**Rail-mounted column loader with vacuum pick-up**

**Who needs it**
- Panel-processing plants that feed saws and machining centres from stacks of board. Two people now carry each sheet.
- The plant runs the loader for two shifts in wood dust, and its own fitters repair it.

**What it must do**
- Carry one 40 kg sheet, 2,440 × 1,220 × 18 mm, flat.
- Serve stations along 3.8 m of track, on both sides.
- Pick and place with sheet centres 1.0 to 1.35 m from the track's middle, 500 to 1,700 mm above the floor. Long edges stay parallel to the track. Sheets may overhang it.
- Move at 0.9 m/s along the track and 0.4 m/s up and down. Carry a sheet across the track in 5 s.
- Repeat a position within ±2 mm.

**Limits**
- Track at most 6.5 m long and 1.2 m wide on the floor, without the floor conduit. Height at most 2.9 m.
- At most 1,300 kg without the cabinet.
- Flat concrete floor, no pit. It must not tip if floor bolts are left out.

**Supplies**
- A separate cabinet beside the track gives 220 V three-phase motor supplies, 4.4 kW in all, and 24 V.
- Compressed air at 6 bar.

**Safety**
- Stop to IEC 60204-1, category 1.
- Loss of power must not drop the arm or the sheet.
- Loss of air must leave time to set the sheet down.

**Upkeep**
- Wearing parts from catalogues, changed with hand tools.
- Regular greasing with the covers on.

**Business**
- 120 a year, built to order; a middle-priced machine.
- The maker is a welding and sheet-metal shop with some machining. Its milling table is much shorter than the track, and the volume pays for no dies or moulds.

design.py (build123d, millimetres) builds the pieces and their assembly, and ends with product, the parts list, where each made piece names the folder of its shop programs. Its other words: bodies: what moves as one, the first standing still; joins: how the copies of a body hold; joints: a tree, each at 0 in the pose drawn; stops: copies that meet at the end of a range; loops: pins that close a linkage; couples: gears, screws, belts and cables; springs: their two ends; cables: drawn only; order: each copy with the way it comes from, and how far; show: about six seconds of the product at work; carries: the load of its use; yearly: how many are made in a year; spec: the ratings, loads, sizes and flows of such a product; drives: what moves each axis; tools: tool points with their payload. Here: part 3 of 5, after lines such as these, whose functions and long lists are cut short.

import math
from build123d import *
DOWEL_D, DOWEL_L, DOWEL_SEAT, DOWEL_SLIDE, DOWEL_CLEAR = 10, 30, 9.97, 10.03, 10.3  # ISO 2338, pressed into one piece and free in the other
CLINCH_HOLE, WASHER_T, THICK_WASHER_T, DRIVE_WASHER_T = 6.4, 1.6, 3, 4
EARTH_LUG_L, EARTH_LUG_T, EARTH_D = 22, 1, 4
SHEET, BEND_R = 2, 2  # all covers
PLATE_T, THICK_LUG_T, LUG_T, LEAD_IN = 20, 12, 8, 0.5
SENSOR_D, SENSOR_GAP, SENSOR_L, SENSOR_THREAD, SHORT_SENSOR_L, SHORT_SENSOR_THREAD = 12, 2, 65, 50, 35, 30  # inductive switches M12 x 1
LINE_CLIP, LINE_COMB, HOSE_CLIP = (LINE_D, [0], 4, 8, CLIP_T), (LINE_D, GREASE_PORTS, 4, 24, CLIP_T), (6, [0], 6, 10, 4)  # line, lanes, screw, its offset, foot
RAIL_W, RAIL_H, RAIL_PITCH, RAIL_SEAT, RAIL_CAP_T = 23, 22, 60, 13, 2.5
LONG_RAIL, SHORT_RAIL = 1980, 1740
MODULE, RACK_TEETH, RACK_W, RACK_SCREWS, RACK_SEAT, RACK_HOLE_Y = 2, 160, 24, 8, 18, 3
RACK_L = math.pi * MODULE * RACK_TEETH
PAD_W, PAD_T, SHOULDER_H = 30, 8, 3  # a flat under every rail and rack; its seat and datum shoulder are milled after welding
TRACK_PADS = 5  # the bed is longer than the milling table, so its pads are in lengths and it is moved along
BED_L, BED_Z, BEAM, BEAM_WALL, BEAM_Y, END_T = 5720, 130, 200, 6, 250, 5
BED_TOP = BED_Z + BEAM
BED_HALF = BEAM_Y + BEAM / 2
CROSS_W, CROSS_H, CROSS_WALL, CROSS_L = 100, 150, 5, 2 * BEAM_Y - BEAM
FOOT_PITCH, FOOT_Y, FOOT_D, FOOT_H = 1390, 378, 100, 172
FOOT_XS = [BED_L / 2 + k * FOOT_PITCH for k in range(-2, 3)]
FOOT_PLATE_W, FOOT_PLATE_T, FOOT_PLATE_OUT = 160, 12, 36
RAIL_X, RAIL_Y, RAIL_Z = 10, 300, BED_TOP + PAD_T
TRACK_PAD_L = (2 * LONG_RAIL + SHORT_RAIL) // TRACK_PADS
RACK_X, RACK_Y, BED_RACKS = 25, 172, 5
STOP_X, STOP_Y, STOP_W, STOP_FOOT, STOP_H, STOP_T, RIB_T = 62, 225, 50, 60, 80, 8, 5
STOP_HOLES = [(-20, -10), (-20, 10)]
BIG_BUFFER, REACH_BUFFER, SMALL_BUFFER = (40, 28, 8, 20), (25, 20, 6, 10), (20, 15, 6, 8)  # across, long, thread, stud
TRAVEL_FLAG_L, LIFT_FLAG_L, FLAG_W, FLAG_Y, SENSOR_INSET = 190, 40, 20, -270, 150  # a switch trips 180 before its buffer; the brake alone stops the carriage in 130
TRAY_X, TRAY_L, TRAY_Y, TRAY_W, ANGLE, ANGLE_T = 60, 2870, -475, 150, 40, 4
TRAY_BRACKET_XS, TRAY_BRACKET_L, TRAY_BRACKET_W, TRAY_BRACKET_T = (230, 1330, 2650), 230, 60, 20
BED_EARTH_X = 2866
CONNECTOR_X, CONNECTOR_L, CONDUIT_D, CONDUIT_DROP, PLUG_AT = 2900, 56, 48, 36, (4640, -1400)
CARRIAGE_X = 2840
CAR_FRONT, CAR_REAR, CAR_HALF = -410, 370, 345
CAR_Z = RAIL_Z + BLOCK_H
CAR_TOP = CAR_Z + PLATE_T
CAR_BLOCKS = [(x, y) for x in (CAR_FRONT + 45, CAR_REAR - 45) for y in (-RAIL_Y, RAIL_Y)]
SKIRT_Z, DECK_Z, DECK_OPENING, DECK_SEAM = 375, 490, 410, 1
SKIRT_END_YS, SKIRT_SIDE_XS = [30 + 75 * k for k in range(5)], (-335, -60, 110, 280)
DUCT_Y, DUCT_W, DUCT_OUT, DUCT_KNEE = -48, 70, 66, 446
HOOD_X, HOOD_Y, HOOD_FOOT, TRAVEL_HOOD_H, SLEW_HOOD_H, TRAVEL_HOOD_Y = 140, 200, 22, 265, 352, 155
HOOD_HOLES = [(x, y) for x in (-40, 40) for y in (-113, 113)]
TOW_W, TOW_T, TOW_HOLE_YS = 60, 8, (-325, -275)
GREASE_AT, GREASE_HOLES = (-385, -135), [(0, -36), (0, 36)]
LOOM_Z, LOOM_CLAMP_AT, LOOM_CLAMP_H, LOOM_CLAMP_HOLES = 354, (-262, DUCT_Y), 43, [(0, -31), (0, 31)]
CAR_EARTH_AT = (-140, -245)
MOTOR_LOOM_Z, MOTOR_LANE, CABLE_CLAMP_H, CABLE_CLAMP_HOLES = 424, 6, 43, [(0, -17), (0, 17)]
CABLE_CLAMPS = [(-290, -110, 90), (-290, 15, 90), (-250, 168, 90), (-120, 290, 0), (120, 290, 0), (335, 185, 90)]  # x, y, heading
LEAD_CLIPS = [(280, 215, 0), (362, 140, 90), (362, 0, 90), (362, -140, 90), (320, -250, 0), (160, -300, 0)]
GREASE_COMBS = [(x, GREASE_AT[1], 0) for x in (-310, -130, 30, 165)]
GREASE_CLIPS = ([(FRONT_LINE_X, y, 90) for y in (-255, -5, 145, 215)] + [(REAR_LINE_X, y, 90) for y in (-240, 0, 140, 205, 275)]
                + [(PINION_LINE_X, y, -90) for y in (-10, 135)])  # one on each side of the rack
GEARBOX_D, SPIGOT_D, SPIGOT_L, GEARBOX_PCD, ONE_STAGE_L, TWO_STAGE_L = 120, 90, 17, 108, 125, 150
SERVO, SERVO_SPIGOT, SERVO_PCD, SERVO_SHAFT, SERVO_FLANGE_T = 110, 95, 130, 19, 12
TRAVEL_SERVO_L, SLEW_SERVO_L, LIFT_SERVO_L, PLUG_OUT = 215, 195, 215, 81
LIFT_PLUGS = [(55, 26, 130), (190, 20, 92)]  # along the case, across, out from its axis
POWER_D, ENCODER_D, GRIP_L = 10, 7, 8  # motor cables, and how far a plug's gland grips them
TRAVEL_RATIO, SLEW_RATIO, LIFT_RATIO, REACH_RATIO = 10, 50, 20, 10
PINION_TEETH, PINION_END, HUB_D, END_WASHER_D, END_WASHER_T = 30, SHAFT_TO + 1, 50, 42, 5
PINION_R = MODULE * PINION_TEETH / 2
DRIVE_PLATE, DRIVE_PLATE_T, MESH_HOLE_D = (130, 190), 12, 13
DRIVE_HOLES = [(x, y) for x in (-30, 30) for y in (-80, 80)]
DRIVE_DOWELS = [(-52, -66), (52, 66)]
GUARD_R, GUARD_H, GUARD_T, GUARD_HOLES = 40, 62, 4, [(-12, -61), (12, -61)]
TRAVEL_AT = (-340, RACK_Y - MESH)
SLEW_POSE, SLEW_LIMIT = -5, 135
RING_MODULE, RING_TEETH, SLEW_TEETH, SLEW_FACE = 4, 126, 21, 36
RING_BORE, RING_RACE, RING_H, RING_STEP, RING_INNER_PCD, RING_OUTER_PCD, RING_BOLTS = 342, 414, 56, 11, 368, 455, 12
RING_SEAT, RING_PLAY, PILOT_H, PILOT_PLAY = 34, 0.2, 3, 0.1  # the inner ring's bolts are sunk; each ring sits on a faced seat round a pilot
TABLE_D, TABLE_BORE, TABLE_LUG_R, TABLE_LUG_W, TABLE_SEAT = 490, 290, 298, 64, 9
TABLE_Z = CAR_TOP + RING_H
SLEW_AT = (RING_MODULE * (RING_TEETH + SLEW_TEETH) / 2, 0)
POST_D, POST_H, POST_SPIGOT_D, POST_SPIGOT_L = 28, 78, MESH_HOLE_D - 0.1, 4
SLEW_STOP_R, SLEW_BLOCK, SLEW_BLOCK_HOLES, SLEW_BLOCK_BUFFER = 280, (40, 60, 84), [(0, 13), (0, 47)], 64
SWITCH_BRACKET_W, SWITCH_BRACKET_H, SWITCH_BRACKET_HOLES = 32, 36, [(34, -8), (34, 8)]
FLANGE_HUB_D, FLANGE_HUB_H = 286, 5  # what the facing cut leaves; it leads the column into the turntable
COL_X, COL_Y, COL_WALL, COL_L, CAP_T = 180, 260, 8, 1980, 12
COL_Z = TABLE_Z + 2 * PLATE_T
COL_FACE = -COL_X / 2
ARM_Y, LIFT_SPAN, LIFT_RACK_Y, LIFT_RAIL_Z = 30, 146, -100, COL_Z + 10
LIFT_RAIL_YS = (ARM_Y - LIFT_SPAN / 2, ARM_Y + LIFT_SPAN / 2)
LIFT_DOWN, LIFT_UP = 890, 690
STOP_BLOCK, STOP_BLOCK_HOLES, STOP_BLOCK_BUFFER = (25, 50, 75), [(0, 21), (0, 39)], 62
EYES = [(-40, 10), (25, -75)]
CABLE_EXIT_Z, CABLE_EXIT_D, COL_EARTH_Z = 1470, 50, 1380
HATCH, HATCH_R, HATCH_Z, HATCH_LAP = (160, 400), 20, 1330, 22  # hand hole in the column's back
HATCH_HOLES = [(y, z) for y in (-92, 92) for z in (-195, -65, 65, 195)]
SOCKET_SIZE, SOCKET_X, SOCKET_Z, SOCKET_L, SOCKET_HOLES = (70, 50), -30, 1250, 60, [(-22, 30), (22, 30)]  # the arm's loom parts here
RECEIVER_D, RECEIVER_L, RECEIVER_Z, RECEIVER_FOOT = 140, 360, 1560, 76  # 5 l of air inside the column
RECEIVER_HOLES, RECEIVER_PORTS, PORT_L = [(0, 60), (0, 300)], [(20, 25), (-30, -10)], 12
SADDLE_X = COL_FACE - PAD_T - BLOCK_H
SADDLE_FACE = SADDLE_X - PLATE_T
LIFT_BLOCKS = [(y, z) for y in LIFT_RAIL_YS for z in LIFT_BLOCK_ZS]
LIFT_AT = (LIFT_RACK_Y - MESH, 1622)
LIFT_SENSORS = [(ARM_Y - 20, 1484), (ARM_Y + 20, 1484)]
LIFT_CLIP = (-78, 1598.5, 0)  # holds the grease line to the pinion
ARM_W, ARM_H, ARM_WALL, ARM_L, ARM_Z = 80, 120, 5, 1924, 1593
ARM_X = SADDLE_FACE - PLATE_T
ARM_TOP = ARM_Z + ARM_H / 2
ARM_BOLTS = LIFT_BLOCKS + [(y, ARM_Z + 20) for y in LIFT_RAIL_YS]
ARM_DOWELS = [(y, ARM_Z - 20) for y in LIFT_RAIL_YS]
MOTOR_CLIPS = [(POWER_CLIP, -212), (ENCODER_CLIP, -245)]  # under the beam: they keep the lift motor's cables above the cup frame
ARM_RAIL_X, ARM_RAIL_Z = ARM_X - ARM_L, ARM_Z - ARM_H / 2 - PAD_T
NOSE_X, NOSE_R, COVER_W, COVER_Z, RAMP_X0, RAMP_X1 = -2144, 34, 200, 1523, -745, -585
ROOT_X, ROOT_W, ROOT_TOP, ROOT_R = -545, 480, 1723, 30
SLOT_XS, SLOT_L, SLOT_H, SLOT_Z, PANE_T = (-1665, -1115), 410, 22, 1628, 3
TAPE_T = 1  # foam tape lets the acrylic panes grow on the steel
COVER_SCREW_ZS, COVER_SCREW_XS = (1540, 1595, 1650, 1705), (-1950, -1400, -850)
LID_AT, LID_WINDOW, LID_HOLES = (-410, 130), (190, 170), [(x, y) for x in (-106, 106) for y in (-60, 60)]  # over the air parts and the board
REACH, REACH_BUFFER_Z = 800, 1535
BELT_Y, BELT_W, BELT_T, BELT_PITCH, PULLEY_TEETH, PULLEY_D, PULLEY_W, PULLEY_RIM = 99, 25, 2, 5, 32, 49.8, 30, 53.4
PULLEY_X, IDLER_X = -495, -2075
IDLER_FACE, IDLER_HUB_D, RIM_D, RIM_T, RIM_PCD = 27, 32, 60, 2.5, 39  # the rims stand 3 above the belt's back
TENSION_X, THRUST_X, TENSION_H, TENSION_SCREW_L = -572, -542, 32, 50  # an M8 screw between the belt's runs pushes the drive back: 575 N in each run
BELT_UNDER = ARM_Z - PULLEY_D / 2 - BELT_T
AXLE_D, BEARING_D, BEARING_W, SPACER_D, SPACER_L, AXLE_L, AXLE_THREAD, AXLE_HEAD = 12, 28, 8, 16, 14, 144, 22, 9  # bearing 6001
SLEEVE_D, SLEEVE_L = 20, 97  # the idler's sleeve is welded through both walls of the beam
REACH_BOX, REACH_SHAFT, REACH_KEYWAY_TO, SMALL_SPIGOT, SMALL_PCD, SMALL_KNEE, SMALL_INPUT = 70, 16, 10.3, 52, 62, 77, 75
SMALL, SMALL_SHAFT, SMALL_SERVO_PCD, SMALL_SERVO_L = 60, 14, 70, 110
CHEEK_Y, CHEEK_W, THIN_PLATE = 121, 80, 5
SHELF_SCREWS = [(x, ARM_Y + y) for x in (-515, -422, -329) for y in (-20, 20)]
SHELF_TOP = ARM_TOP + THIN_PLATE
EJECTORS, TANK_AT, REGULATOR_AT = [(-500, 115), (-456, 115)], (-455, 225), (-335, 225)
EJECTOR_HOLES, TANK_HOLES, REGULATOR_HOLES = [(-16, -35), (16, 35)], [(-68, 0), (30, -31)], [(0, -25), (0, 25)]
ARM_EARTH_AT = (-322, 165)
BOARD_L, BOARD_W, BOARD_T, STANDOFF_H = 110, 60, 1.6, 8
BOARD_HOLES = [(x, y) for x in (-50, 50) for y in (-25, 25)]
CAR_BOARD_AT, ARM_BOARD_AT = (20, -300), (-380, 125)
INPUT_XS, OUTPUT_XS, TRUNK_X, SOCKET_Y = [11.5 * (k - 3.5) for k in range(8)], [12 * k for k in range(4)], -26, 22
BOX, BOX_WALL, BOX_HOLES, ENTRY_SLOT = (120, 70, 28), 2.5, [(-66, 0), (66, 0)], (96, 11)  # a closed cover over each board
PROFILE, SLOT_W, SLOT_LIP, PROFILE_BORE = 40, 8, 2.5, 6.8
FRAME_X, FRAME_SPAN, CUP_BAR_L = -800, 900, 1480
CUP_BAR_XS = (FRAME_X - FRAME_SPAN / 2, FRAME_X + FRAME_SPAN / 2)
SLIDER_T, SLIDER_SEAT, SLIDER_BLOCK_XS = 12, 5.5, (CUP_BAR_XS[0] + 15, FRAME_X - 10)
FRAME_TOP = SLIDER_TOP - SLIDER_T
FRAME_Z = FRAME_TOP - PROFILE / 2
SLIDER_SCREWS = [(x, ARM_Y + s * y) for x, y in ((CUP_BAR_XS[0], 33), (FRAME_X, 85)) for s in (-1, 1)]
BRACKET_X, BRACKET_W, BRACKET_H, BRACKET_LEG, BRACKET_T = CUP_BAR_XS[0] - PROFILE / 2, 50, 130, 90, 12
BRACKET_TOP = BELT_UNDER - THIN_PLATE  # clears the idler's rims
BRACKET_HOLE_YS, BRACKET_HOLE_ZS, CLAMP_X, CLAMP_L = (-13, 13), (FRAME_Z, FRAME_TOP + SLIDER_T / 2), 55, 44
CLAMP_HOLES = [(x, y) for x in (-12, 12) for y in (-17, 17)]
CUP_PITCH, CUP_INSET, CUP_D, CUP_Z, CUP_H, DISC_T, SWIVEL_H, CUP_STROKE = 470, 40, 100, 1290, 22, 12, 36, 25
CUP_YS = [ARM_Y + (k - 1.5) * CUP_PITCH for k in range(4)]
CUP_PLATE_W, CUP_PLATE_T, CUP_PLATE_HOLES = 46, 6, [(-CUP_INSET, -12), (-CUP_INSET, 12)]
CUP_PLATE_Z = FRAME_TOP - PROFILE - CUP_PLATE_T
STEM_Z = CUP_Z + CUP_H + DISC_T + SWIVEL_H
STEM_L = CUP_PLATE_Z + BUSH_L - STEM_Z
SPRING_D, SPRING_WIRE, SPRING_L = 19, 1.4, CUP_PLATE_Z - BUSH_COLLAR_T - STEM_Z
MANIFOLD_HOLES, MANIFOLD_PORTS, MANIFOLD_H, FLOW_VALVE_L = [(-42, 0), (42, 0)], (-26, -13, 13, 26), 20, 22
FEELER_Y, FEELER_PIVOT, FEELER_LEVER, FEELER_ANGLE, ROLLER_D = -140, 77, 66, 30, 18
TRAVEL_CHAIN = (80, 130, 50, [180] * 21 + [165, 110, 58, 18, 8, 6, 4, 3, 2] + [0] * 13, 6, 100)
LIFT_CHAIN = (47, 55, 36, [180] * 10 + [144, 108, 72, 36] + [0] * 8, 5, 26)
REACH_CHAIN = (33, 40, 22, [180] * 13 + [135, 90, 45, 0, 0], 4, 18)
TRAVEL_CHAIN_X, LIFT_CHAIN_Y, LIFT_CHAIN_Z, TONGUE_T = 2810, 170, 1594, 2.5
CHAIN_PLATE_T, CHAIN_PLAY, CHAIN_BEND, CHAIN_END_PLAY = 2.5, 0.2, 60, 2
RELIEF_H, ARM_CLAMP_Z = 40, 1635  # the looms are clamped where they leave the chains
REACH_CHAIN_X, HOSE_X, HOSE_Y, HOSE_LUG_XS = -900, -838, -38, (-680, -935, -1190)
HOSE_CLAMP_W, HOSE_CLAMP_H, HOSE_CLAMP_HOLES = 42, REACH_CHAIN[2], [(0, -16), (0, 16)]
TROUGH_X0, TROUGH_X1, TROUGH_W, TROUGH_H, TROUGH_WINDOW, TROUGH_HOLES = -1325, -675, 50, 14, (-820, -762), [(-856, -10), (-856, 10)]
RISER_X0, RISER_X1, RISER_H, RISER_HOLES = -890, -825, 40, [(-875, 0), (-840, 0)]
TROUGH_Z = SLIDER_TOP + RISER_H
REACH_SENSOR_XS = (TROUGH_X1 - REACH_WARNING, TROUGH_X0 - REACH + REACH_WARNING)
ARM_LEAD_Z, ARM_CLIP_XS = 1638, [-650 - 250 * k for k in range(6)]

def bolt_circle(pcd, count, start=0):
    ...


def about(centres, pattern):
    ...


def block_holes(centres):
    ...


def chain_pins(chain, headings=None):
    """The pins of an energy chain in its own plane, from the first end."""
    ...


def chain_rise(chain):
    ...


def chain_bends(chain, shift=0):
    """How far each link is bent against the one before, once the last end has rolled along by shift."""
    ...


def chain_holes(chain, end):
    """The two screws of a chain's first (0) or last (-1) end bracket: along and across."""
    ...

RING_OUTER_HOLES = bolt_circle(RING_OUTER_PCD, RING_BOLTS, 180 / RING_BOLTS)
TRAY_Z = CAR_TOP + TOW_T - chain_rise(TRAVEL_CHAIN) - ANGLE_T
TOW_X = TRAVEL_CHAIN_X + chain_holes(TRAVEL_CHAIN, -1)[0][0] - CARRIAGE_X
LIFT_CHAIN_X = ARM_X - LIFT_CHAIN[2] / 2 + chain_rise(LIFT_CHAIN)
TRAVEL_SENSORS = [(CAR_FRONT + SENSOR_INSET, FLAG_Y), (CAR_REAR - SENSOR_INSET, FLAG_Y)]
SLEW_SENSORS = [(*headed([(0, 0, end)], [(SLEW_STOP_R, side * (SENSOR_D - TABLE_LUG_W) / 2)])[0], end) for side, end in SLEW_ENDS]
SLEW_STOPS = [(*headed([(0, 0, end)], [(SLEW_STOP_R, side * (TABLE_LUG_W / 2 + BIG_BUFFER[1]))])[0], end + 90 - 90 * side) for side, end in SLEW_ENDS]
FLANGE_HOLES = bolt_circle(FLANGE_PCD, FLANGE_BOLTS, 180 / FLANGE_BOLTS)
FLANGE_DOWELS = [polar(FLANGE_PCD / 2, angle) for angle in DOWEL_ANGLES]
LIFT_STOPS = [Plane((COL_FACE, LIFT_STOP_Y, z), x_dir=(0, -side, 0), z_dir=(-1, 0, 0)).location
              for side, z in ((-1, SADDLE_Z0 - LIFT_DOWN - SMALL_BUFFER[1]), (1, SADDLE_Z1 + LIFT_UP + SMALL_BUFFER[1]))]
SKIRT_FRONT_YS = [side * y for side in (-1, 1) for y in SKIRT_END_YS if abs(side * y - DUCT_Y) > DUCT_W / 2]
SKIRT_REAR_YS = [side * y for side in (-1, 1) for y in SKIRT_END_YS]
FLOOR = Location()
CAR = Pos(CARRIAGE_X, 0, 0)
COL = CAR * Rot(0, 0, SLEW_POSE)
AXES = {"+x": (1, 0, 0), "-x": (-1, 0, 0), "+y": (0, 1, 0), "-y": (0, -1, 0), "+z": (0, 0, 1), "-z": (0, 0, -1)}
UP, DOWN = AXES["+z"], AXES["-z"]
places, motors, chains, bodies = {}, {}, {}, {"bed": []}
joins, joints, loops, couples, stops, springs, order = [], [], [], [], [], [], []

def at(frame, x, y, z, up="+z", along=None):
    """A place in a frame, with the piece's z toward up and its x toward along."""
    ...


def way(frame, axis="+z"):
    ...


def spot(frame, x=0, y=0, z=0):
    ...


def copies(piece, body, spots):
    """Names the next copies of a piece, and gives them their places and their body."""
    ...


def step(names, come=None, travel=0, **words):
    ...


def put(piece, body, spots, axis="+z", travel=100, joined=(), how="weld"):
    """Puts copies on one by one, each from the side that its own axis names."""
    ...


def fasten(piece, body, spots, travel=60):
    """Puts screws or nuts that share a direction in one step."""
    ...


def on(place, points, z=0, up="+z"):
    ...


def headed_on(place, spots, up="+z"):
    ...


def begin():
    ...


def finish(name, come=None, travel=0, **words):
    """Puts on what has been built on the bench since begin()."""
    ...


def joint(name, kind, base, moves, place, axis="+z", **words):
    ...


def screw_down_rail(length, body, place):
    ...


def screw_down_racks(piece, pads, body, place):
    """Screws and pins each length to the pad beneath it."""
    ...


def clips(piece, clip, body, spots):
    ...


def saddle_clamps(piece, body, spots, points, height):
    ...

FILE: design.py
def mesh_angle(along):
    """How a pinion stands that has rolled so far along its rack."""
    return 90 + math.degrees(along % (math.pi * MODULE) / PINION_R)


def gear_drive(axis, body, face, length, ratio, wheel, angle, screw, pinned_to=()):
    """Builds gearbox, plate, pinion and servo; face is the gearbox's output face, z toward the motor.
    On a rack the pinion is pushed home over a feeler strip, and its plate is tightened and pinned."""
    title, out, rotor = axis.capitalize(), axis + " pinion", axis + " rotor"
    shaft, flange = face * Rot(0, 0, angle), face * Pos(0, 0, length)
    begin()
    unit = step(copies(title + " gearbox", body, [face]) + copies(title + " gearbox output", out, [shaft]) + copies(title + " gearbox input", rotor, [face]))
    put("Drive plate", body, [face], "-z")
    fasten("Screw M8x25", body, on(face, bolt_circle(GEARBOX_PCD, 4, 45), -DRIVE_PLATE_T, "-z"))
    put("Key", out, [shaft], "+x")
    wheels = put(wheel, out, [shaft], "-z")
    put("End washer", out, [at(shaft, 0, 0, -PINION_END, "-z")])
    fasten("Screw M12x25", out, [at(shaft, 0, 0, -PINION_END - END_WASHER_T, "-z")])
    finish(axis + " gearing", way(face), 250)
    fasten("Drive washer", body, on(face, DRIVE_HOLES), 250)
    fasten(screw, body, on(face, DRIVE_HOLES, DRIVE_WASHER_T), 300)
    if pinned_to:
        put("Dowel", body, on(face, DRIVE_DOWELS, -DOWEL_L), travel=250, joined=pinned_to, how="press")
    motors[axis] = step(copies(title + " servo", body, [flange]) + copies(title + " servo rotor", rotor, [flange]), way(face), 100)
    fasten("Screw M8x25", body, on(flange, bolt_circle(SERVO_PCD, 4, 45), SERVO_FLANGE_T), 250)
    joint(out, "hinge", body, out, face)
    joint(rotor, "hinge", body, rotor, flange)
    couples.append({"follows": rotor, "drive": out, "ratio": ratio, "between": [unit[2], unit[1]], "unit": True})
    return wheels[0]


def pinion_guard(body, place):
    put("Pinion guard", body, [place], "-y")
    fasten("Screw M5x20", body, on(place, GUARD_HOLES, -12, "-z"), 100)


def stop_blocks(body, spots):
    buffers = []
    for k, place in enumerate(spots):
        begin()
        put("Stop block", body, [place])
        buffers += fasten("Small buffer", body, [at(place, 0, 0, STOP_BLOCK_BUFFER, "-y")])
        finish(f"{body} stop {k + 1}", way(place), 120)
        fasten("Screw M8x90", body, on(place, STOP_BLOCK_HOLES, STOP_BLOCK[2]), 120)
    return buffers


def proximity_switches(piece, body, spots, *nuts):
    step(copies(piece, body, spots), way(nuts[0][0]), 70)
    for row in nuts:
        fasten("Switch nut", body, row, 20)
    return spots


def distribution_board(body, place):
    fasten("Standoff", body, on(place, BOARD_HOLES))
    put("Distribution board", body, [place * Pos(0, 0, STANDOFF_H)])
    fasten("Screw M3x6", body, on(place, BOARD_HOLES, STANDOFF_H + BOARD_T))
    box = put("Board cover", body, [place], travel=40)
    fasten("Screw M4x8", body, on(place, BOX_HOLES, 3.5))
    for piece, y in (("Input entry", SOCKET_Y), ("Trunk entry", -SOCKET_Y)):
        put(piece, body, [place * Pos(0, y, BOX[2])], travel=20, joined=box, how="snap")
    return place * Pos(0, 0, STANDOFF_H + BOARD_T)


def grease_distributor(body, place):
    put("Grease distributor", body, [place], travel=20)
    fasten("Screw M5x25", body, on(place, GREASE_HOLES, 16), 30)
    return place


def energy_chain(axis, chain, place, screws, first_body, last_body, first_side=-1, relief=None):
    """Screws down both end brackets, the last one under its strain relief, and clips the links in between them."""
    title, pins = axis.capitalize() + " chain", chain_pins(chain)
    for end, piece, body, side in ((0, " pin bracket", first_body, first_side), (-1, " bore bracket", last_body, -1)):
        (x, z), up = pins[end], "+z" if side < 0 else "-z"
        put(title + piece, body, [place * Pos(x, 0, z)], up, 40)
        seat = z + side * (chain[2] / 2 - TONGUE_T)
        if end and relief:
            put(relief, body, [place * Pos(chain_holes(chain, end)[0][0], 0, seat)])
            seat += RELIEF_H
        fasten(screws[end], body, on(place, chain_holes(chain, end), seat, up))
    links = [f"{axis} chain {k + 1}" for k in range(len(chain[3]))]
    for before, link, (x, z), heading, bend in zip([first_body] + links, links, pins, chain[3], chain_bends(chain)):
        pin = place * Pos(x, 0, z) * Rot(0, -heading, 0)
        step(copies(title + " link", link, [pin]), in_place="opened")
        joint(link, "hinge", before, link, pin, "+y", range=[-bend - CHAIN_END_PLAY * (link == links[-1]), CHAIN_BEND - bend], limp=True)
    loops.append({"between": [links[-1], last_body], "at": spot(place, pins[-1][0], chain[1] / 2 - 1, pins[-1][1]), "axis": way(place, "+y")})
    chains[axis] = chain, place, [first_body, *links, last_body]


def chain_pose(axis, position):
    """How the links of an axis's chain stand once that axis has moved to position."""
    chain, _, carriers = chains[axis]
    shift = -position if axis == "lift" else position  # the lift chain's ends point down
    return {link: round(bend - drawn, 3) for link, bend, drawn in zip(carriers[1:-2], chain_bends(chain, shift), chain_bends(chain))}


def earth_lug(body, place):
    put("Earth lug", body, [place], travel=30)
    fasten("Screw M4x6", body, [place * Pos(0, 0, EARTH_LUG_T)], 30)
    return place


# Every screw in a tapped hole, and each cup's swivel, goes in with thread locker
# ---- Bed: MIG welded and straightened; the pads are stitched on, then milled, drilled and tapped
far_beam = put("Side beam", "bed", [at(FLOOR, BED_L / 2, BEAM_Y, BED_Z + BEAM / 2)])
stop_places = [at(FLOOR, x, STOP_Y, BED_TOP, along=along) for x, along in ((STOP_X, "+x"), (BED_L - STOP_X, "-x"))]
put("Stop pad", "bed", [place * Pos(0, 0, -BEAM_WALL) for place in stop_places], "-x", 120, far_beam)
cross = put("Cross member", "bed", [at(FLOOR, x, 0, BED_Z + CROSS_H / 2, along="+y") for x in (END_T + CROSS_W / 2, *FOOT_XS[1:-1], BED_L - END_T - CROSS_W / 2)], "-x", joined=far_beam)
near_beam = put("Side beam", "bed", [at(FLOOR, BED_L / 2, -BEAM_Y, BED_Z + BEAM / 2, along="-x")], "+y", joined=cross)
put("End plate", "bed", [at(FLOOR, END_T, 0, BED_Z, "-x", "-y")], joined=far_beam + near_beam + cross[:1])
put("End plate", "bed", [at(FLOOR, BED_L - END_T, 0, BED_Z, "+x")], joined=far_beam + near_beam + cross[-1:])
for side, beam in ((1, far_beam), (-1, near_beam)):
    put("Foot plate", "bed", [at(FLOOR, x, side * FOOT_Y, BED_Z - FOOT_PLATE_T, along="+x" if side > 0 else "-x") for x in FOOT_XS], "-z", joined=beam)
    put("Track pad", "bed", [at(FLOOR, RAIL_X + k * TRACK_PAD_L, side * RAIL_Y, RAIL_Z) for k in range(TRACK_PADS)], joined=beam)
bed_rack = at(FLOOR, RACK_X, RACK_Y, RAIL_Z)
rack_pads = put("Bed rack pad", "bed", [bed_rack * Pos(k * RACK_L, 0) for k in range(BED_RACKS)], joined=far_beam)
flag_x = STOP_X + BIG_BUFFER[1] + SHEET + SENSOR_INSET - 10 + TRAVEL_FLAG_L / 2
put("Travel flag", "bed", [at(FLOOR, x, FLAG_Y, BED_TOP) for x in (flag_x, BED_L - flag_x)], joined=near_beam)
brackets = put("Tray bracket", "bed", [at(FLOOR, x, -BED_HALF, TRAY_Z - TRAY_BRACKET_T / 2, along="-y") for x in TRAY_BRACKET_XS], "+x", joined=near_beam)
put("Inner tray angle", "bed", [at(FLOOR, TRAY_X + TRAY_L / 2, TRAY_Y + TRAY_W / 2, TRAY_Z, along="-x")], travel=200, joined=brackets)
put("Outer tray angle", "bed", [at(FLOOR, TRAY_X + TRAY_L / 2, TRAY_Y - TRAY_W / 2, TRAY_Z)], travel=200, joined=brackets)
feet = [(x, side * FOOT_Y) for side in (1, -1) for x in FOOT_XS]
for k, (x, y) in enumerate(feet):
    begin()
    put("Levelling foot", "bed", [at(FLOOR, x, y, 0)])
    fasten("Foot nut", "bed", [at(FLOOR, x, y, BED_Z - FOOT_PLATE_T - 10)], 80)
    finish(f"foot {k + 1}", DOWN, 80)
fasten("Foot nut", "bed", on(FLOOR, feet, BED_Z), 250)
for y in (RAIL_Y, -RAIL_Y):
    for x, length in ((0, LONG_RAIL), (LONG_RAIL, SHORT_RAIL), (LONG_RAIL + SHORT_RAIL, LONG_RAIL)):
        screw_down_rail(length, "bed", at(FLOOR, RAIL_X + x, y, RAIL_Z))
screw_down_racks("Travel rack", rack_pads, "bed", bed_rack)
connector = at(FLOOR, CONNECTOR_X, TRAY_Y, TRAY_Z + ANGLE_T)
put("Base connector", "bed", [connector], travel=200)
plug = at(FLOOR, *PLUG_AT, 0)
put("Cabinet plug", "bed", [plug])
connector_holes = [(0, y) for _, y in chain_holes(TRAVEL_CHAIN, 0)]
fasten("Screw M6x16", "bed", on(connector, connector_holes, TONGUE_T), 200)
fasten("Nut M6", "bed", on(connector, connector_holes, -ANGLE_T, "-z"))
bed_earth = earth_lug("bed", at(FLOOR, BED_EARTH_X, TRAY_Y + TRAVEL_CHAIN[5] / 2, TRAY_Z, "-z", "-y"))

# ---- Carriage: built on the bench, and run onto the rails from the far end
begin()
deck, belly = at(CAR, 0, 0, CAR_TOP), at(CAR, 0, 0, CAR_Z)
car_plate = put("Carriage plate", "carriage", [belly])
put("Bore liner", "carriage", [deck * Pos(0, 0, PILOT_H)], joined=car_plate, how="glue")
car_blocks = [at(CAR, x, y, RAIL_Z, along="+x" if x < 0 else "-x") for x, y in CAR_BLOCKS]
put("Guide block", "carriage", car_blocks, "-z")
fasten("Thick washer", "carriage", on(deck, block_holes(CAR_BLOCKS)))
fasten("Screw M6x30", "carriage", on(deck, block_holes(CAR_BLOCKS), THICK_WASHER_T))
car_grease = grease_distributor("carriage", at(CAR, *GREASE_AT, CAR_Z, "-z"))
pinion_guard("carriage", at(CAR, *TRAVEL_AT, CAR_Z))
saddle_clamps("Loom clamp", "carriage", on(belly, [LOOM_CLAMP_AT], up="-z"), LOOM_CLAMP_HOLES, LOOM_CLAMP_H)
saddle_clamps("Cable clamp", "carriage", headed_on(deck, CABLE_CLAMPS), CABLE_CLAMP_HOLES, CABLE_CLAMP_H)
clips("Line comb", LINE_COMB, "carriage", headed_on(belly, GREASE_COMBS, "-z"))
clips("Line clip", LINE_CLIP, "carriage", headed_on(belly, GREASE_CLIPS, "-z"))
clips("Line clip", LINE_CLIP, "carriage", headed_on(deck, LEAD_CLIPS))
travel_switches = proximity_switches("Proximity switch", "carriage", on(CAR, TRAVEL_SENSORS, BED_TOP + LUG_T + SENSOR_GAP), on(belly, TRAVEL_SENSORS, up="-z"))
slew_buffers = []

for place in headed_on(deck, SLEW_STOPS):
    put("Slew stop", "carriage", [place])
    fasten("Screw M12x40", "carriage", on(place, SLEW_BLOCK_HOLES, -PLATE_T, "-z"))
    slew_buffers += fasten("Slew buffer", "carriage", [at(place, 0, 0, SLEW_BLOCK_BUFFER, "-y")])
slew_switches = []
for k, place in enumerate(headed_on(deck, SLEW_SENSORS)):
    begin()
    put("Switch bracket", "carriage", [place])
    slew_switches += proximity_switches("Short switch", "carriage", [at(place, 0, 0, RING_H - SENSOR_GAP, "-z")],
                                        [at(place, 0, 0, SWITCH_BRACKET_H + SHEET)], [at(place, 0, 0, SWITCH_BRACKET_H, "-z")])
    finish(f"slew switch {k + 1}", UP, 100)
    fasten("Screw M5x10", "carriage", on(place, SWITCH_BRACKET_HOLES, SHEET))
finish("carriage", AXES["+x"], 3400)
big_buffers = []
for k, stop in enumerate(stop_places):
    begin()
    angle = put("Stop angle", "bed", [at(stop, 0, 0, 0, along="+y")])
    put("Stop rib", "bed", [at(stop, -STOP_T, y, STOP_T, "+y", "-x") for y in (-STOP_W / 2, STOP_W / 2 - RIB_T)], "+x", joined=angle)
    finish(f"travel stop {k + 1}", UP, 100)
    fasten("Screw M10x25", "bed", on(stop, STOP_HOLES, STOP_T), 100)
    big_buffers += fasten("Travel buffer", "bed", [at(stop, 0, 0, CAR_Z + PLATE_T / 2 - BED_TOP, "+x")])
    fasten("Nut M8", "bed", [at(stop, -STOP_T, 0, CAR_Z + PLATE_T / 2 - BED_TOP, "-x")])
travel_face = at(deck, *TRAVEL_AT, DRIVE_PLATE_T)
travel_pinion = gear_drive("travel", "carriage", travel_face, ONE_STAGE_L, TRAVEL_RATIO, "Rack pinion", mesh_angle(CARRIAGE_X + TRAVEL_AT[0] - RACK_X), "Screw M8x30", car_plate)
ring = step(copies("Slewing inner ring", "carriage", [deck]) + copies("Slewing gear ring", "column", [at(COL, 0, 0, CAR_TOP)]), UP, 100)
fasten("Screw M10x50", "carriage", on(deck, bolt_circle(RING_INNER_PCD, RING_BOLTS), RING_SEAT), 100)
table = at(COL, 0, 0, TABLE_Z)
turntable = put("Turntable", "column", [table])
fasten("Screw M10x25", "column", on(table, RING_OUTER_HOLES, TABLE_SEAT))
put("Dowel", "column", on(table, FLANGE_DOWELS, PLATE_T - DOWEL_L / 2), joined=turntable, how="press")
put("Drive post", "carriage", on(deck, about([SLEW_AT], DRIVE_HOLES)))
slew_face = at(deck, *SLEW_AT, POST_H + DRIVE_PLATE_T)
slew_pinion = gear_drive("slew", "carriage", slew_face, TWO_STAGE_L, SLEW_RATIO, "Slew pinion", -SLEW_POSE * RING_TEETH / SLEW_TEETH, "Screw M8x110")
put("Tow arm", "carriage", [at(deck, TOW_X, 0, 0)])
fasten("Screw M8x16", "carriage", on(deck, [(TOW_X, y) for y in TOW_HOLE_YS], TOW_T))
car_board = distribution_board("carriage", at(deck, *CAR_BOARD_AT, 0))
car_earth = earth_lug("carriage", at(deck, *CAR_EARTH_AT, 0, along="-x"))

# ---- Column: MIG welded, milled on its pads and flange, fitted out lying down, and craned on
begin()
foot = at(COL, 0, 0, COL_Z - PLATE_T)
column_flange = put("Column flange", "column", [foot])
column = put("Column", "column", [at(COL, 0, 0, COL_Z)], joined=column_flange)
put("Column cap", "column", [at(COL, 0, 0, COL_Z + COL_L)], joined=column)
lift_rails = [at(COL, COL_FACE - PAD_T, y, LIFT_RAIL_Z, "-x", "+z") for y in LIFT_RAIL_YS]
lift_rack = at(COL, COL_FACE - PAD_T, LIFT_RACK_Y, LIFT_RAIL_Z, "-x", "+z")
put("Lift rail pad", "column", lift_rails, joined=column)
rack_pads = put("Lift rack pad", "column", [lift_rack], joined=column)
put("Lift flag", "column", [at(COL, COL_FACE, y, z + end, "-x", "+z") for (y, z), end in zip(LIFT_SENSORS, (10 - LIFT_DOWN, LIFT_UP - 10))], joined=column)
lift_chain = at(COL, LIFT_CHAIN_X, LIFT_CHAIN_Y, LIFT_CHAIN_Z, "-x", "-z")
put("Lift chain lug", "column", [at(lift_chain, chain_holes(LIFT_CHAIN, 0)[0][0], 0, LIFT_CHAIN[2] / 2, "-z", "+x")], "+y", joined=column)
for place in lift_rails:
    screw_down_rail(LONG_RAIL, "column", place)
screw_down_racks("Lift rack", 2 * rack_pads, "column", lift_rack)
fasten("Lifting eye", "column", on(COL, EYES, COL_Z + COL_L + CAP_T))  # for the column alone
put("Grommet", "column", [at(COL, LIFT_CHAIN_X + 10, COL_Y / 2, CABLE_EXIT_Z, "+y")], joined=column, how="snap")
column_earth = earth_lug("column", at(COL, LIFT_CHAIN_X + 10, COL_Y / 2, COL_EARTH_Z, "+y", "+z"))
put("Bore liner", "column", [at(foot, 0, 0, -FLANGE_HUB_H, "-z")], joined=column_flange, how="glue")
back, out_of_hatch = at(COL, COL_X / 2, 0, 0, "+x"), [300 * v for v in way(COL, "+x")]
receiver = at(COL, COL_X / 2 - COL_WALL - RECEIVER_FOOT, 0, RECEIVER_Z)
step(copies("Air receiver", "column", [receiver]), path=[[0, 0, HATCH_Z - RECEIVER_L / 2 - RECEIVER_Z], out_of_hatch])
fasten("Screw M8x20", "column", on(back, about([(0, RECEIVER_Z)], RECEIVER_HOLES)))
socket_y = (COL_Y - SOCKET_SIZE[1]) / 2 - COL_WALL
column_socket = at(COL, SOCKET_X, socket_y, SOCKET_Z)
step(copies("Column socket", "column", [column_socket]) + copies("Column plug", "column", [column_socket]), path=[[socket_y * v for v in way(COL, "-y")], out_of_hatch])
fasten("Screw M6x16", "column", [at(COL, SOCKET_X + x, COL_Y / 2, SOCKET_Z + z, "+y") for x, z in SOCKET_HOLES])
finish("column", UP, 400)
fasten("Screw M12x35", "column", on(foot, FLANGE_HOLES, PLATE_T), COL_L + 150)

# ---- Saddle: lowered onto the rails from the top
begin()
saddle = at(COL, SADDLE_FACE, 0, 0, "+x")
saddle_plate = put("Saddle", "arm", [saddle])
lift_blocks = [at(COL, COL_FACE - PAD_T, y, z, "-x", "+z" if z < ARM_Z else "-z") for y, z in LIFT_BLOCKS]
put("Guide block", "arm", lift_blocks, "-z")
fasten("Screw M6x20", "arm", on(saddle, block_holes(LIFT_BLOCKS), PLATE_T - RAIL_SEAT, "-z"))
put("Dowel", "arm", on(saddle, ARM_DOWELS, DOWEL_L / 2, "-z"), joined=saddle_plate, how="press")
lift_grease = grease_distributor("arm", at(saddle, ARM_Y, ARM_Z, PLATE_T))
clips("Line clip", LINE_CLIP, "arm", headed_on(saddle * Pos(0, 0, PLATE_T), [LIFT_CLIP]))
lift_switches = proximity_switches("Proximity switch", "arm", on(saddle, LIFT_SENSORS, COL_FACE - LUG_T - SENSOR_GAP - SADDLE_FACE, "-z"), on(saddle, LIFT_SENSORS, PLATE_T))
finish("saddle", UP, 1150)
pinion_guard("arm", at(saddle, *LIFT_AT, PLATE_T, "-z", "+y"))
lift_buffers = stop_blocks("column", [COL * place for place in LIFT_STOPS])
lift_face = at(COL, SADDLE_FACE - DRIVE_PLATE_T, *LIFT_AT, "-x", "-y")
lift_pinion = gear_drive("lift", "arm", lift_face, TWO_STAGE_L, LIFT_RATIO, "Rack pinion", 90 + mesh_angle(LIFT_AT[1] - LIFT_RAIL_Z), "Screw M8x30", saddle_plate)

# ---- Arm: MIG welded in a jig
begin()
arm_flange = put("Arm flange", "arm", [saddle * Pos(0, 0, -PLATE_T)])
arm = put("Arm beam", "arm", [at(COL, 0, ARM_Y, ARM_Z)], "-x", joined=arm_flange)
put("Gusset", "arm", [at(COL, ARM_X, ARM_Y + y, ARM_TOP, "+y", "-x") for y in (-25, 25)], "+y", joined=arm_flange + arm)
arm_rail = at(COL, ARM_RAIL_X, ARM_Y, ARM_RAIL_Z, "-z")
put("Arm rail pad", "arm", [arm_rail], joined=arm)
buffer_lug = at(COL, BRACKET_X + REACH_BUFFER[1], BELT_Y, REACH_BUFFER_Z, "+x")
put("Buffer lug", "arm", [buffer_lug], "+x", joined=arm)
put("Arm end plate", "arm", [at(COL, ARM_X - ARM_L, ARM_Y, ARM_Z, "+x")], "-z", joined=arm)
put("Tension lug", "arm", [at(COL, TENSION_X, BELT_Y, ARM_Z, "+x")], "+x", joined=arm)
trough, reach_rise = at(COL, 0, HOSE_Y, TROUGH_Z), chain_rise(REACH_CHAIN)
hose_clamps = [at(trough, x, 0, SHEET + reach_rise) for x in HOSE_LUG_XS]
switch_lugs = [at(trough, x, 0, TROUGH_H + 4 + LUG_T, along="-x") for x in REACH_SENSOR_XS]
put("Hose lug", "arm", [place * Rot(0, 0, 180) for place in hose_clamps], "+y", joined=arm)
put("Reach chain lug", "arm", [at(trough, REACH_CHAIN_X + chain_holes(REACH_CHAIN, -1)[0][0], 0, SHEET + reach_rise, along="-x")], "+y", joined=arm)
put("Switch lug", "arm", switch_lugs, "+y", joined=arm)
axle_sleeve = at(COL, IDLER_X, BELT_Y - PULLEY_W / 2 - SLEEVE_L, ARM_Z, "+y")
put("Axle sleeve", "arm", [axle_sleeve], travel=150, joined=arm)
screw_down_rail(SHORT_RAIL, "arm", arm_rail)
reach_buffers = fasten("Reach buffer", "arm", [at(buffer_lug, 0, 0, 0, "-z")]) + fasten("Reach buffer", "arm", [at(COL, ARM_X - ARM_L, BELT_Y, REACH_BUFFER_Z, "+x")])
reach_switches = proximity_switches("Short switch", "arm", [at(trough, x, 0, SHEET + SENSOR_GAP) for x in REACH_SENSOR_XS], switch_lugs)
clips("Line clip", LINE_CLIP, "arm", [at(COL, x, ARM_Y - ARM_W / 2, ARM_LEAD_Z, "-y", "-x") for x in ARM_CLIP_XS])
for piece, (clip, x) in zip(("Power clip", "Encoder clip"), MOTOR_CLIPS):
    clips(piece, clip, "arm", [at(COL, x, ARM_Y, ARM_Z - ARM_H / 2, "-z", "-y")])
begin()
idler = at(COL, IDLER_X, BELT_Y, ARM_Z, "-y")
wheel = put("Idler", "idler", [idler])
for place in (at(idler, 0, 0, IDLER_FACE / 2), at(idler, 0, 0, -IDLER_FACE / 2, "-z")):
    put("Idler rim", "idler", [place])
    fasten("Screw M3x8", "idler", on(place, bolt_circle(RIM_PCD, 3), RIM_T))
put("Idler spacer", "arm", [idler * Pos(0, 0, -SPACER_L / 2)])
for place in (at(idler, 0, 0, SPACER_L / 2), at(idler, 0, 0, -SPACER_L / 2, "-z")):
    bearing = step(copies("Bearing outer ring", "idler", [place]) + copies("Bearing inner ring", "arm", [place]), way(place), 30)
    joins.append([bearing[0], wheel[0], "glue"])  # retaining compound
put("Idler axle", "arm", [idler * Pos(0, 0, -PULLEY_W / 2)], "-z", 160)
finish("idler", way(idler, "-z"), 150)
fasten("Nut M12", "arm", [at(axle_sleeve, 0, 0, 0, "-z")])
finish("arm", way(COL, "-x"), 450)
fasten("Screw M12x35", "arm", on(saddle, ARM_BOLTS, -PLATE_T, "-z"))
saddle_clamps("Loom clamp", "arm", [at(COL, ARM_X, LIFT_CHAIN_Y, ARM_CLAMP_Z, "-x", "+z")], LOOM_CLAMP_HOLES, LOOM_CLAMP_H)

# ---- Root shelf with the reach drive, the air parts and the board
begin()
shelf = at(COL, 0, 0, SHELF_TOP)
reach_face = at(COL, PULLEY_X, CHEEK_Y + THIN_PLATE, ARM_Z, "+y")
reach_flange, pulley = at(reach_face, SMALL_INPUT, 0, SMALL_KNEE, "+x", "+z"), at(COL, PULLEY_X, BELT_Y, ARM_Z, "+y")
cheek = put("Gearbox cheek", "arm", [reach_face], "+y", joined=put("Root shelf", "arm", [at(COL, 0, 0, ARM_TOP)]))
put("Thrust pad", "arm", [at(COL, THRUST_X, BELT_Y, ARM_Z, "+x")], "-x", joined=cheek)
unit = step(copies("Reach gearbox", "arm", [reach_face]) + copies("Reach gearbox output", "reach pulley", [reach_face]) + copies("Reach gearbox input", "reach rotor", [reach_flange]), way(reach_face), 200)
fasten("Screw M5x12", "arm", on(reach_face, bolt_circle(SMALL_PCD, 4, 45), -THIN_PLATE, "-z"), 150)
put("Pulley", "reach pulley", [pulley], "-z", 150)
fasten("Set screw", "reach pulley", [at(pulley, 15, 0, PULLEY_W / 2 + 3, "+x")], 200)
motors["reach"] = step(copies("Reach servo", "arm", [reach_flange]) + copies("Reach servo rotor", "reach rotor", [reach_flange]), way(reach_flange), 160)
fasten("Screw M5x16", "arm", on(reach_flange, bolt_circle(SMALL_SERVO_PCD, 4, 45), 8), 140)
for piece, points, pattern in (("Ejector", EJECTORS, EJECTOR_HOLES), ("Air tank", [TANK_AT], TANK_HOLES), ("Regulator", [REGULATOR_AT], REGULATOR_HOLES)):
    put(piece, "arm", on(shelf, points))
    fasten("Screw M4x8", "arm", on(shelf, about(points, pattern), 3.5), 80)
arm_board = distribution_board("arm", at(shelf, *ARM_BOARD_AT, 0, along="+y"))
arm_earth = earth_lug("arm", at(shelf, *ARM_EARTH_AT, 0))
finish("root shelf", UP, 200)
fasten("Screw M5x12", "arm", on(shelf, SHELF_SCREWS), 100)
step(copies("Belt", "arm", [pulley]), in_place="wound")  # endless: hung on the pulley as the shelf comes down
begin()
fasten("Tension screw", "arm", [at(COL, THRUST_X - TENSION_SCREW_L, BELT_Y, ARM_Z, "-x")])
step(copies("Lock nut M8", "arm", [at(COL, TENSION_X, BELT_Y, ARM_Z, "-x")]), way(COL, "+x"), 60)
finish("tension screw", way(COL, "-x"), 60)

# ---- Cup frame: built on the bench, and run onto the arm's rail from the nose
begin()
cup_bars = [at(COL, x, ARM_Y, FRAME_Z, along=along) for x, along in zip(CUP_BAR_XS, ("-y", "+y"))]  # each bar's y points inward
side_bars = [at(COL, FRAME_X, ARM_Y + side * FRAME_SPAN / 2, FRAME_Z, along=along) for side, along in ((-1, "+x"), (1, "-x"))]
middle_bar = at(COL, FRAME_X, ARM_Y, FRAME_Z, along="+y")
half, inside = PROFILE / 2, (FRAME_SPAN - PROFILE) / 2
cup_plates = [at(bar, y - ARM_Y, CUP_INSET, -half - CUP_PLATE_T, along="+y") for bar in cup_bars for y in CUP_YS]
manifolds = [at(bar, x, half, 0, "+y") for bar, x in zip(cup_bars, (140, -140))]
feeler = at(COL, FRAME_X, FEELER_Y, FRAME_Z - half)
feeler_seat = at(feeler, 0, 23, 0, "-z", "+y")
belt_bracket = at(COL, BRACKET_X, BELT_Y, FRAME_Z)
corners = [at(bar, x, half, 0, along=along) for bar in side_bars for x, along in ((-inside, "+x"), (-half, "+y"), (half, "+x"), (inside, "+y"))]
corner_seats = [[at(corner, 24, 0, 0, "+y", "+x"), at(corner, 0, 24, 0, "+x", "+y")] for corner in corners]
slider_seats = [at(COL, x, y, FRAME_TOP, along="+y") for x, y in SLIDER_SCREWS]
bracket_seats = [at(belt_bracket, 0, y, 0, "-x") for y in BRACKET_HOLE_YS]
hose_clips = [at(bar, x, HOSE_CLIP[3], -half, "-z") for bar in side_bars for x in (-250, 250)]
clip_seats = [place * Pos(0, HOSE_CLIP[3]) for place in hose_clips]
seats = (sum(corner_seats, []) + clip_seats + slider_seats + bracket_seats + [feeler_seat] + [seat for place in manifolds for seat in on(place, MANIFOLD_HOLES)]
         + [at(plate, x, y, CUP_PLATE_T, "-z", "+y") for plate in cup_plates for x, y in CUP_PLATE_HOLES])
for k, (piece, bar) in enumerate([("Frame bar", bar) for bar in (middle_bar, *side_bars)] + [("Cup bar", bar) for bar in cup_bars]):
    begin()
    put(piece, "slider", [bar])
    local = [((bar.inverse() * seat).position, seat) for seat in seats]
    nuts = [seat for p, seat in sorted(local, key=lambda item: item[0].X) if math.hypot(p.Y, p.Z) < half + 1]
    for nut in copies("Slot nut", "slider", nuts):
        step([nut], way(bar, "+x"), CUP_BAR_L)
    finish(f"bar {k + 1}", UP if k else None, 100)
for corner, pair in zip(corners, corner_seats):
    put("Corner bracket", "slider", [corner])
    put("Screw M6x12", "slider", [seat * Pos(0, 0, 4) for seat in pair])
for place in manifolds:
    put("Manifold", "slider", [place])
    fasten("Screw M6x12", "slider", on(place, MANIFOLD_HOLES, 4))
    fasten("Flow valve", "slider", on(place, [(x, 0) for x in MANIFOLD_PORTS], MANIFOLD_H))
put("Hose clip", "slider", hose_clips)
fasten("Screw M6x12", "slider", [seat * Pos(0, 0, HOSE_CLIP[4]) for seat in clip_seats])
put("Stack switch", "slider", [feeler], "-z")
fasten("Screw M6x12", "slider", [feeler_seat * Pos(0, 0, 4)], 150)
cups = []
for k, plate in enumerate(cup_plates):
    cup = f"cup {k + 1}"
    stem = plate * Pos(0, 0, STEM_Z - CUP_PLATE_Z) * Rot(0, 0, 90 if k % 4 < 2 else -90)  # its x points to the bar's nearer end
    cups.append(stem * Pos(0, 0, -SWIVEL_H - DISC_T))
    begin()
    put("Cup plate", "slider", [plate])
    bush = put("Stem bush", "slider", [plate], "-z")
    fasten("Bush nut", "slider", [plate * Pos(0, 0, CUP_PLATE_T)])
    spring = put("Stem spring", "slider", [stem], "-z")
    rod = put("Cup stem", cup, [stem], "-z", 140)
    washer = fasten("Washer M8", cup, [stem * Pos(0, 0, STEM_L)])
    fasten("Nut M8", cup, [stem * Pos(0, 0, STEM_L + WASHER_T)])
    put("Cup swivel", cup, [stem * Pos(0, 0, -SWIVEL_H)], "-z")
    step(copies("Cup disc", cup, cups[-1:]) + copies("Suction cup", cup, [cups[-1] * Pos(0, 0, -CUP_H)]), DOWN, 40)
    finish(cup + " unit", DOWN, 100)
    fasten("Screw M6x16", "slider", on(plate, CUP_PLATE_HOLES, 0, "-z"), 30)
    joint(cup, "slide", "slider", cup, plate, range=[0, CUP_STROKE])
    stops += [{"joint": cup, "at": 0, "between": washer + bush}, {"joint": cup, "at": CUP_STROKE, "between": rod + bush}]
    springs.append({"copy": spring[0], "from": ["slider", spot(stem, z=SPRING_L)], "to": [cup, spot(stem)]})
begin()
slider = at(COL, 0, ARM_Y, FRAME_TOP)
put("Slider plate", "slider", [slider])
put("Guide block", "slider", [at(COL, x, ARM_Y, ARM_RAIL_Z, "-z", along) for x, along in zip(SLIDER_BLOCK_XS, ("+x", "-x"))], "-z")
fasten("Screw M6x12", "slider", on(slider, block_holes([(x, 0) for x in SLIDER_BLOCK_XS]), SLIDER_T - SLIDER_SEAT, "-z"))
finish("slider", UP, 100)
fasten("Screw M6x20", "slider", [seat * Pos(0, 0, SLIDER_T) for seat in slider_seats])
put("Trough riser", "slider", [trough])
fasten("Screw M6x25", "slider", on(trough, RISER_HOLES, -RISER_H - SLIDER_T, "-z"))
put("Chain trough", "slider", [trough])
fasten("Cover screw", "slider", on(trough, TROUGH_HOLES, SHEET))
finish("cup frame", way(COL, "-x"), 1800)
step(copies("Belt bracket", "slider", [at(COL, BRACKET_X - BRACKET_T, BELT_Y, BRACKET_TOP, "-z", "+y")]), path=[[120 * v for v in way(COL, "-x")], [0, 0, -150]])
for screw, z in zip(("Screw M6x20", "Screw M6x25"), BRACKET_HOLE_ZS):
    fasten(screw, "slider", [at(COL, BRACKET_X - BRACKET_T, BELT_Y + y, z, "-x") for y in BRACKET_HOLE_YS])
clamp = at(COL, BRACKET_X + CLAMP_X, BELT_Y, BELT_UNDER)
put("Clamp base", "slider", [clamp], "+y")
step(copies("Belt clamp", "slider", [clamp]), path=[[0, 0, 10], [100 * v for v in way(COL, "+y")]])
fasten("Screw M5x20", "slider", on(clamp, CLAMP_HOLES, 8), 100)

# ---- Energy chains and hose clamps
travel_chain = at(FLOOR, TRAVEL_CHAIN_X, TRAY_Y, TRAY_Z + ANGLE_T + TRAVEL_CHAIN[2] / 2)
energy_chain("travel", TRAVEL_CHAIN, travel_chain, ("Screw M6x16", "Screw M6x50"), "bed", "carriage", relief="Strain relief")
fasten("Nut M6", "bed", on(travel_chain, chain_holes(TRAVEL_CHAIN, 0), -TRAVEL_CHAIN[2] / 2 - ANGLE_T, "-z"))
energy_chain("lift", LIFT_CHAIN, lift_chain, ("Cover screw", "Cover screw"), "column", "arm", 1)
energy_chain("reach", REACH_CHAIN, at(trough, REACH_CHAIN_X, 0, SHEET + REACH_CHAIN[2] / 2), ("Screw M4x12", "Screw M4x8"), "slider", "arm")
for body, spots in (("arm", hose_clamps), ("slider", [at(trough, HOSE_X, 0, SHEET)])):
    put("Hose clamp", body, spots)
    fasten("Screw M4x35", body, [screw for place in spots for screw in on(place, HOSE_CLAMP_HOLES, HOSE_CLAMP_H)])

# ---- Covers: TIG welded at their edges, dressed, and powder coated
begin()
cover = at(COL, 0, ARM_Y, 0)
arm_top = put("Arm top", "arm", [cover])
sides = put("Near arm side", "arm", [cover], "-y", joined=arm_top) + put("Far arm side", "arm", [cover], "+y", joined=arm_top)
for name, side, up in zip(sides, (-1, 1), ("+y", "-y")):
    for place in (at(cover, x, side * (COVER_W / 2 - SHEET), SLOT_Z, up) for x in SLOT_XS):
        below = "+y" if side < 0 else "-y"
        tape = put("Pane tape", "arm", [place], below, 150, [name], "glue")
        put("Slot pane", "arm", [place * Pos(0, 0, TAPE_T)], below, 150, tape, "glue")
service_lid = at(cover, *LID_AT, ROOT_TOP)
put("Clinch nut", "arm", on(service_lid, LID_HOLES, -SHEET, "-z"), travel=250, joined=arm_top, how="press")
finish("arm cover", path=[[0, 0, 260], [400 * v for v in way(COL, "-x")]])
for piece, body, place, points in (("Service lid", "arm", service_lid, LID_HOLES), ("Column hatch", "column", back * Pos(0, HATCH_Z), HATCH_HOLES)):
    put(piece, body, [place])
    fasten("Cover screw", body, on(place, points, SHEET))
fasten("Cover screw", "arm", on(cover, [(x, 0) for x in COVER_SCREW_XS], ARM_TOP + SHEET))
hoods = [("Travel hood half", TRAVEL_HOOD_H, at(CAR, TRAVEL_AT[0], TRAVEL_HOOD_Y, DECK_Z + SHEET)), ("Slew hood half", SLEW_HOOD_H, at(CAR, *SLEW_AT, DECK_Z + SHEET))]
for side, out, piece in ((-1, "-y", "Near cover"), (1, "+y", "Far cover")):
    fasten("Cover screw", "arm", [at(cover, SADDLE_X - PLATE_T / 2, side * ROOT_W / 2, z, out) for z in COVER_SCREW_ZS])
    begin()
    skirt = put(piece, "carriage", [CAR])
    if side < 0:
        put("Cable duct", "carriage", [at(CAR, CAR_FRONT - SHEET, DUCT_Y, 0)], "-x", joined=skirt)
        put("Edge grommet", "carriage", [at(CAR, 0, -CAR_HALF, 0, "-y")], "-y", 120, skirt, "clamp")
    nuts = [nut for _, _, hood in hoods for nut in on(hood, HOOD_HOLES, -SHEET, "-z") if nut.position.Y * side > 0]
    put("Clinch nut", "carriage", nuts, travel=150, joined=skirt, how="press")
    finish(piece.lower(), path=[[0, 0, 450], [0, side * 500, 0]])
    screw_z = CAR_Z + PLATE_T / 2
    fasten("Cover screw", "carriage", [at(CAR, CAR_FRONT - SHEET, y, screw_z, "-x") for y in SKIRT_FRONT_YS if y * side > 0])
    fasten("Cover screw", "carriage", [at(CAR, CAR_REAR + SHEET, y, screw_z, "+x") for y in SKIRT_REAR_YS if y * side > 0])
    fasten("Cover screw", "carriage", [at(CAR, x, side * (CAR_HALF + SHEET), screw_z, out) for x in SKIRT_SIDE_XS], 40)
for piece, height, hood in hoods:
    begin()
    halves = put(piece, "carriage", [hood])
    halves += put(piece, "carriage", [hood * Rot(0, 0, 180)], travel=400, joined=halves[:1])
    put("Hood lid", "carriage", [hood * Pos(0, 0, height)], joined=halves)
    finish(piece.lower().removesuffix(" half"), UP, 400)
    fasten("Cover screw", "carriage", on(hood, HOOD_HOLES, SHEET), 400)

# ---- The four axes, and what turns with them
TRAVEL_RANGE = [STOP_X + BIG_BUFFER[1] - (CARRIAGE_X + CAR_FRONT - SHEET), BED_L - STOP_X - BIG_BUFFER[1] - (CARRIAGE_X + CAR_REAR + SHEET)]
SLEW_RANGE = [-SLEW_LIMIT - SLEW_POSE, SLEW_LIMIT - SLEW_POSE]
followers, joints = joints, []
joint("travel", "slide", "bed", "carriage", at(CAR, 0, 0, RAIL_Z + RAIL_H / 2), "+x", range=TRAVEL_RANGE)
joint("slew", "hinge", "carriage", "column", at(CAR, 0, 0, CAR_TOP + RING_H / 2), range=SLEW_RANGE)

joint("lift", "slide", "column", "arm", at(COL, COL_FACE - PAD_T - RAIL_H / 2, ARM_Y, ARM_Z), range=[-LIFT_DOWN, LIFT_UP],
      after={"slew": 90 - SLEW_POSE, "reach": REACH / 2, **chain_pose("reach", REACH / 2)})  # the arm goes right down only beside the bed; over the carriage the controller stops it at -500, and at -400 while it holds a sheet
joint("reach", "slide", "arm", "slider", at(COL, sum(SLIDER_BLOCK_XS) / 2, ARM_Y, ARM_RAIL_Z - RAIL_H / 2), "-x", range=[0, REACH])
joint("reach pulley", "hinge", "arm", "reach pulley", pulley)
joint("reach rotor", "hinge", "arm", "reach rotor", reach_flange)
joint("idler", "hinge", "arm", "idler", idler, "-z")
joints += followers
couples[:0] = [
    {"follows": "travel pinion", "drive": "travel", "ratio": math.degrees(1 / PINION_R), "between": [travel_pinion, "Travel rack-1"]},
    {"follows": "slew pinion", "drive": "slew", "ratio": -RING_TEETH / SLEW_TEETH, "between": [slew_pinion, ring[1]]},
    {"follows": "lift pinion", "drive": "lift", "ratio": math.degrees(1 / PINION_R), "between": [lift_pinion, "Lift rack-1"]},
    {"follows": "reach pulley", "drive": "reach", "ratio": 360 / (PULLEY_TEETH * BELT_PITCH), "between": ["Pulley-1", "Belt clamp-1"], "belt": "Belt-1"},
    {"follows": "idler", "drive": "reach pulley", "between": ["Idler-1", "Pulley-1"], "belt": "Belt-1"},
    {"follows": "reach rotor", "drive": "reach pulley", "ratio": REACH_RATIO, "between": [unit[2], unit[1]], "unit": True},
]
for name, ends, buffers, struck in (("travel", TRAVEL_RANGE, big_buffers, "Far cover-1"), ("slew", SLEW_RANGE[::-1], slew_buffers, "Turntable-1"),
                                    ("lift", (-LIFT_DOWN, LIFT_UP), lift_buffers, "Saddle-1"), ("reach", (0, REACH), reach_buffers, "Belt bracket-1")):
    stops += [{"joint": name, "at": end, "between": [struck, buffer]} for end, buffer in zip(ends, buffers)]


# ================================================================ Cables and hoses
cables = []
POWER, ENCODER, SIGNAL, EARTH, AIR, VACUUM, GREASE = "black rubber", "#2f8f46 rubber", "#3a3a3c rubber", "#9bb43c rubber", "#1478c8 plastic", "#3c3228 plastic", "#d8d4c4 plastic"


def legs(body, frame, radius, *points):
    """Corners of a cable's way on one body, with the radius of its bends."""
    return [(body, (frame * Pos(*p)).position, radius) for p in points]


def rounded(corners):
    """The points and directions of a way whose corners are rounded."""
    ways = [(b[1] - a[1]).normalized() for a, b in zip(corners, corners[1:])]
    out = [(*corners[0][:2], ways[0])]
    for (body, p, radius), a, b in zip(corners[1:], ways, ways[1:]):
        lead = radius * math.tan(math.radians(a.get_angle(b)) / 2)
        out += [(body, p - a * lead, a), (body, p + b * lead, b)] if radius and a.get_angle(b) > 12 else [(body, p, (a + b).normalized())]
    return out + [(*corners[-1][:2], ways[-1])]


def cable(d, finish, corners):
    cables.append({"d": d, "finish": finish, "through": [[body, [round(v, 1) for v in p], [round(v, 3) for v in toward]] for body, p, toward in rounded(corners)]})


def beside(corners, across, width, height):
    """A way parallel to another, as cables lie side by side in a loom."""
    ways = [(b[1] - a[1]).normalized() for a, b in zip(corners, corners[1:])]
    shift, out = Vector(across) * width + Vector(across).cross(ways[0]) * height, []
    for (body, p, radius), a, b in zip(corners, ways[:1] + ways, ways + ways[-1:]):
        shift -= a * (shift.dot(a + b) / a.dot(a + b))
        out.append((body, p + shift, radius))
    return out


def in_chain(axis, y=0):
    """The way through an energy chain, from its first bracket through each link to its last."""
    chain, place, carriers = chains[axis]
    pins = chain_pins(chain)
    pins = about(pins[:1], [(chain[2], 0)]) + pins + about(pins[-1:], [(chain[2], 0)])
    return [legs(body, place, 0, ((a[0] + b[0]) / 2, y, (a[1] + b[1]) / 2))[0] for body, a, b in zip(carriers, pins, pins[1:])]


def socket(body, board, x, y, *points):
    """The last legs to one of a board's upright sockets."""
    return legs(body, board, 13, *points, (x, y, 36), (x, y, 5))


def servo_plug(body, face, length, x):
    """The last legs up to one of an upright servo's elbow plugs."""
    return legs(body, face, 40, (x / 2, PLUG_OUT, 100), (x, PLUG_OUT, 170), (x, PLUG_OUT, length - 80 + GRIP_L))


def from_base(y):
    return legs("bed", connector, 0, (-CONNECTOR_L / 2, y, TRAVEL_CHAIN[2] / 2)) + in_chain("travel", y)


# The arm's loom: through the travel chain, round the plate's edge and up the slew axis, where it twists over 480, to the plug behind the column's hatch
exit_x, drop_x = LIFT_CHAIN_X + 10, ARM_X - LIFT_CHAIN[2] / 2
slew_loom = (from_base(20) + legs("carriage", CAR, 32, (-162, TRAY_Y + 20, 431), (-162, -381, 450), (-245, -350, 452), (-345, -180, 452), (-345, DUCT_Y, 452), (-448, DUCT_Y, 452), (-448, DUCT_Y, LOOM_Z), (-230, DUCT_Y, LOOM_Z), (-120, 0, LOOM_Z), (0, 0, LOOM_Z), (0, 0, 420))
             + legs("column", COL, 32, (0, 0, 900), (SOCKET_X, socket_y, 1130), (SOCKET_X, socket_y, SOCKET_Z - SOCKET_L)))
# From the socket it goes on through the lift chain
arm_loom = (legs("column", COL, 32, (exit_x, socket_y, SOCKET_Z + SOCKET_L), (exit_x, socket_y - 10, CABLE_EXIT_Z), (exit_x, LIFT_CHAIN_Y, CABLE_EXIT_Z), (LIFT_CHAIN_X + 2, LIFT_CHAIN_Y, LIFT_CHAIN_Z - 50))
            + in_chain("lift") + legs("arm", COL, 32, (drop_x - 2, LIFT_CHAIN_Y, ARM_CLAMP_Z)))
plug_xs = [SADDLE_FACE - DRIVE_PLATE_T - TWO_STAGE_L - z for z, _, _ in LIFT_PLUGS]
reach_plug_x, reach_y = PULLEY_X + SMALL_INPUT + SMALL_SERVO_L + 15 - GRIP_L, CHEEK_Y + THIN_PLATE + SMALL_KNEE
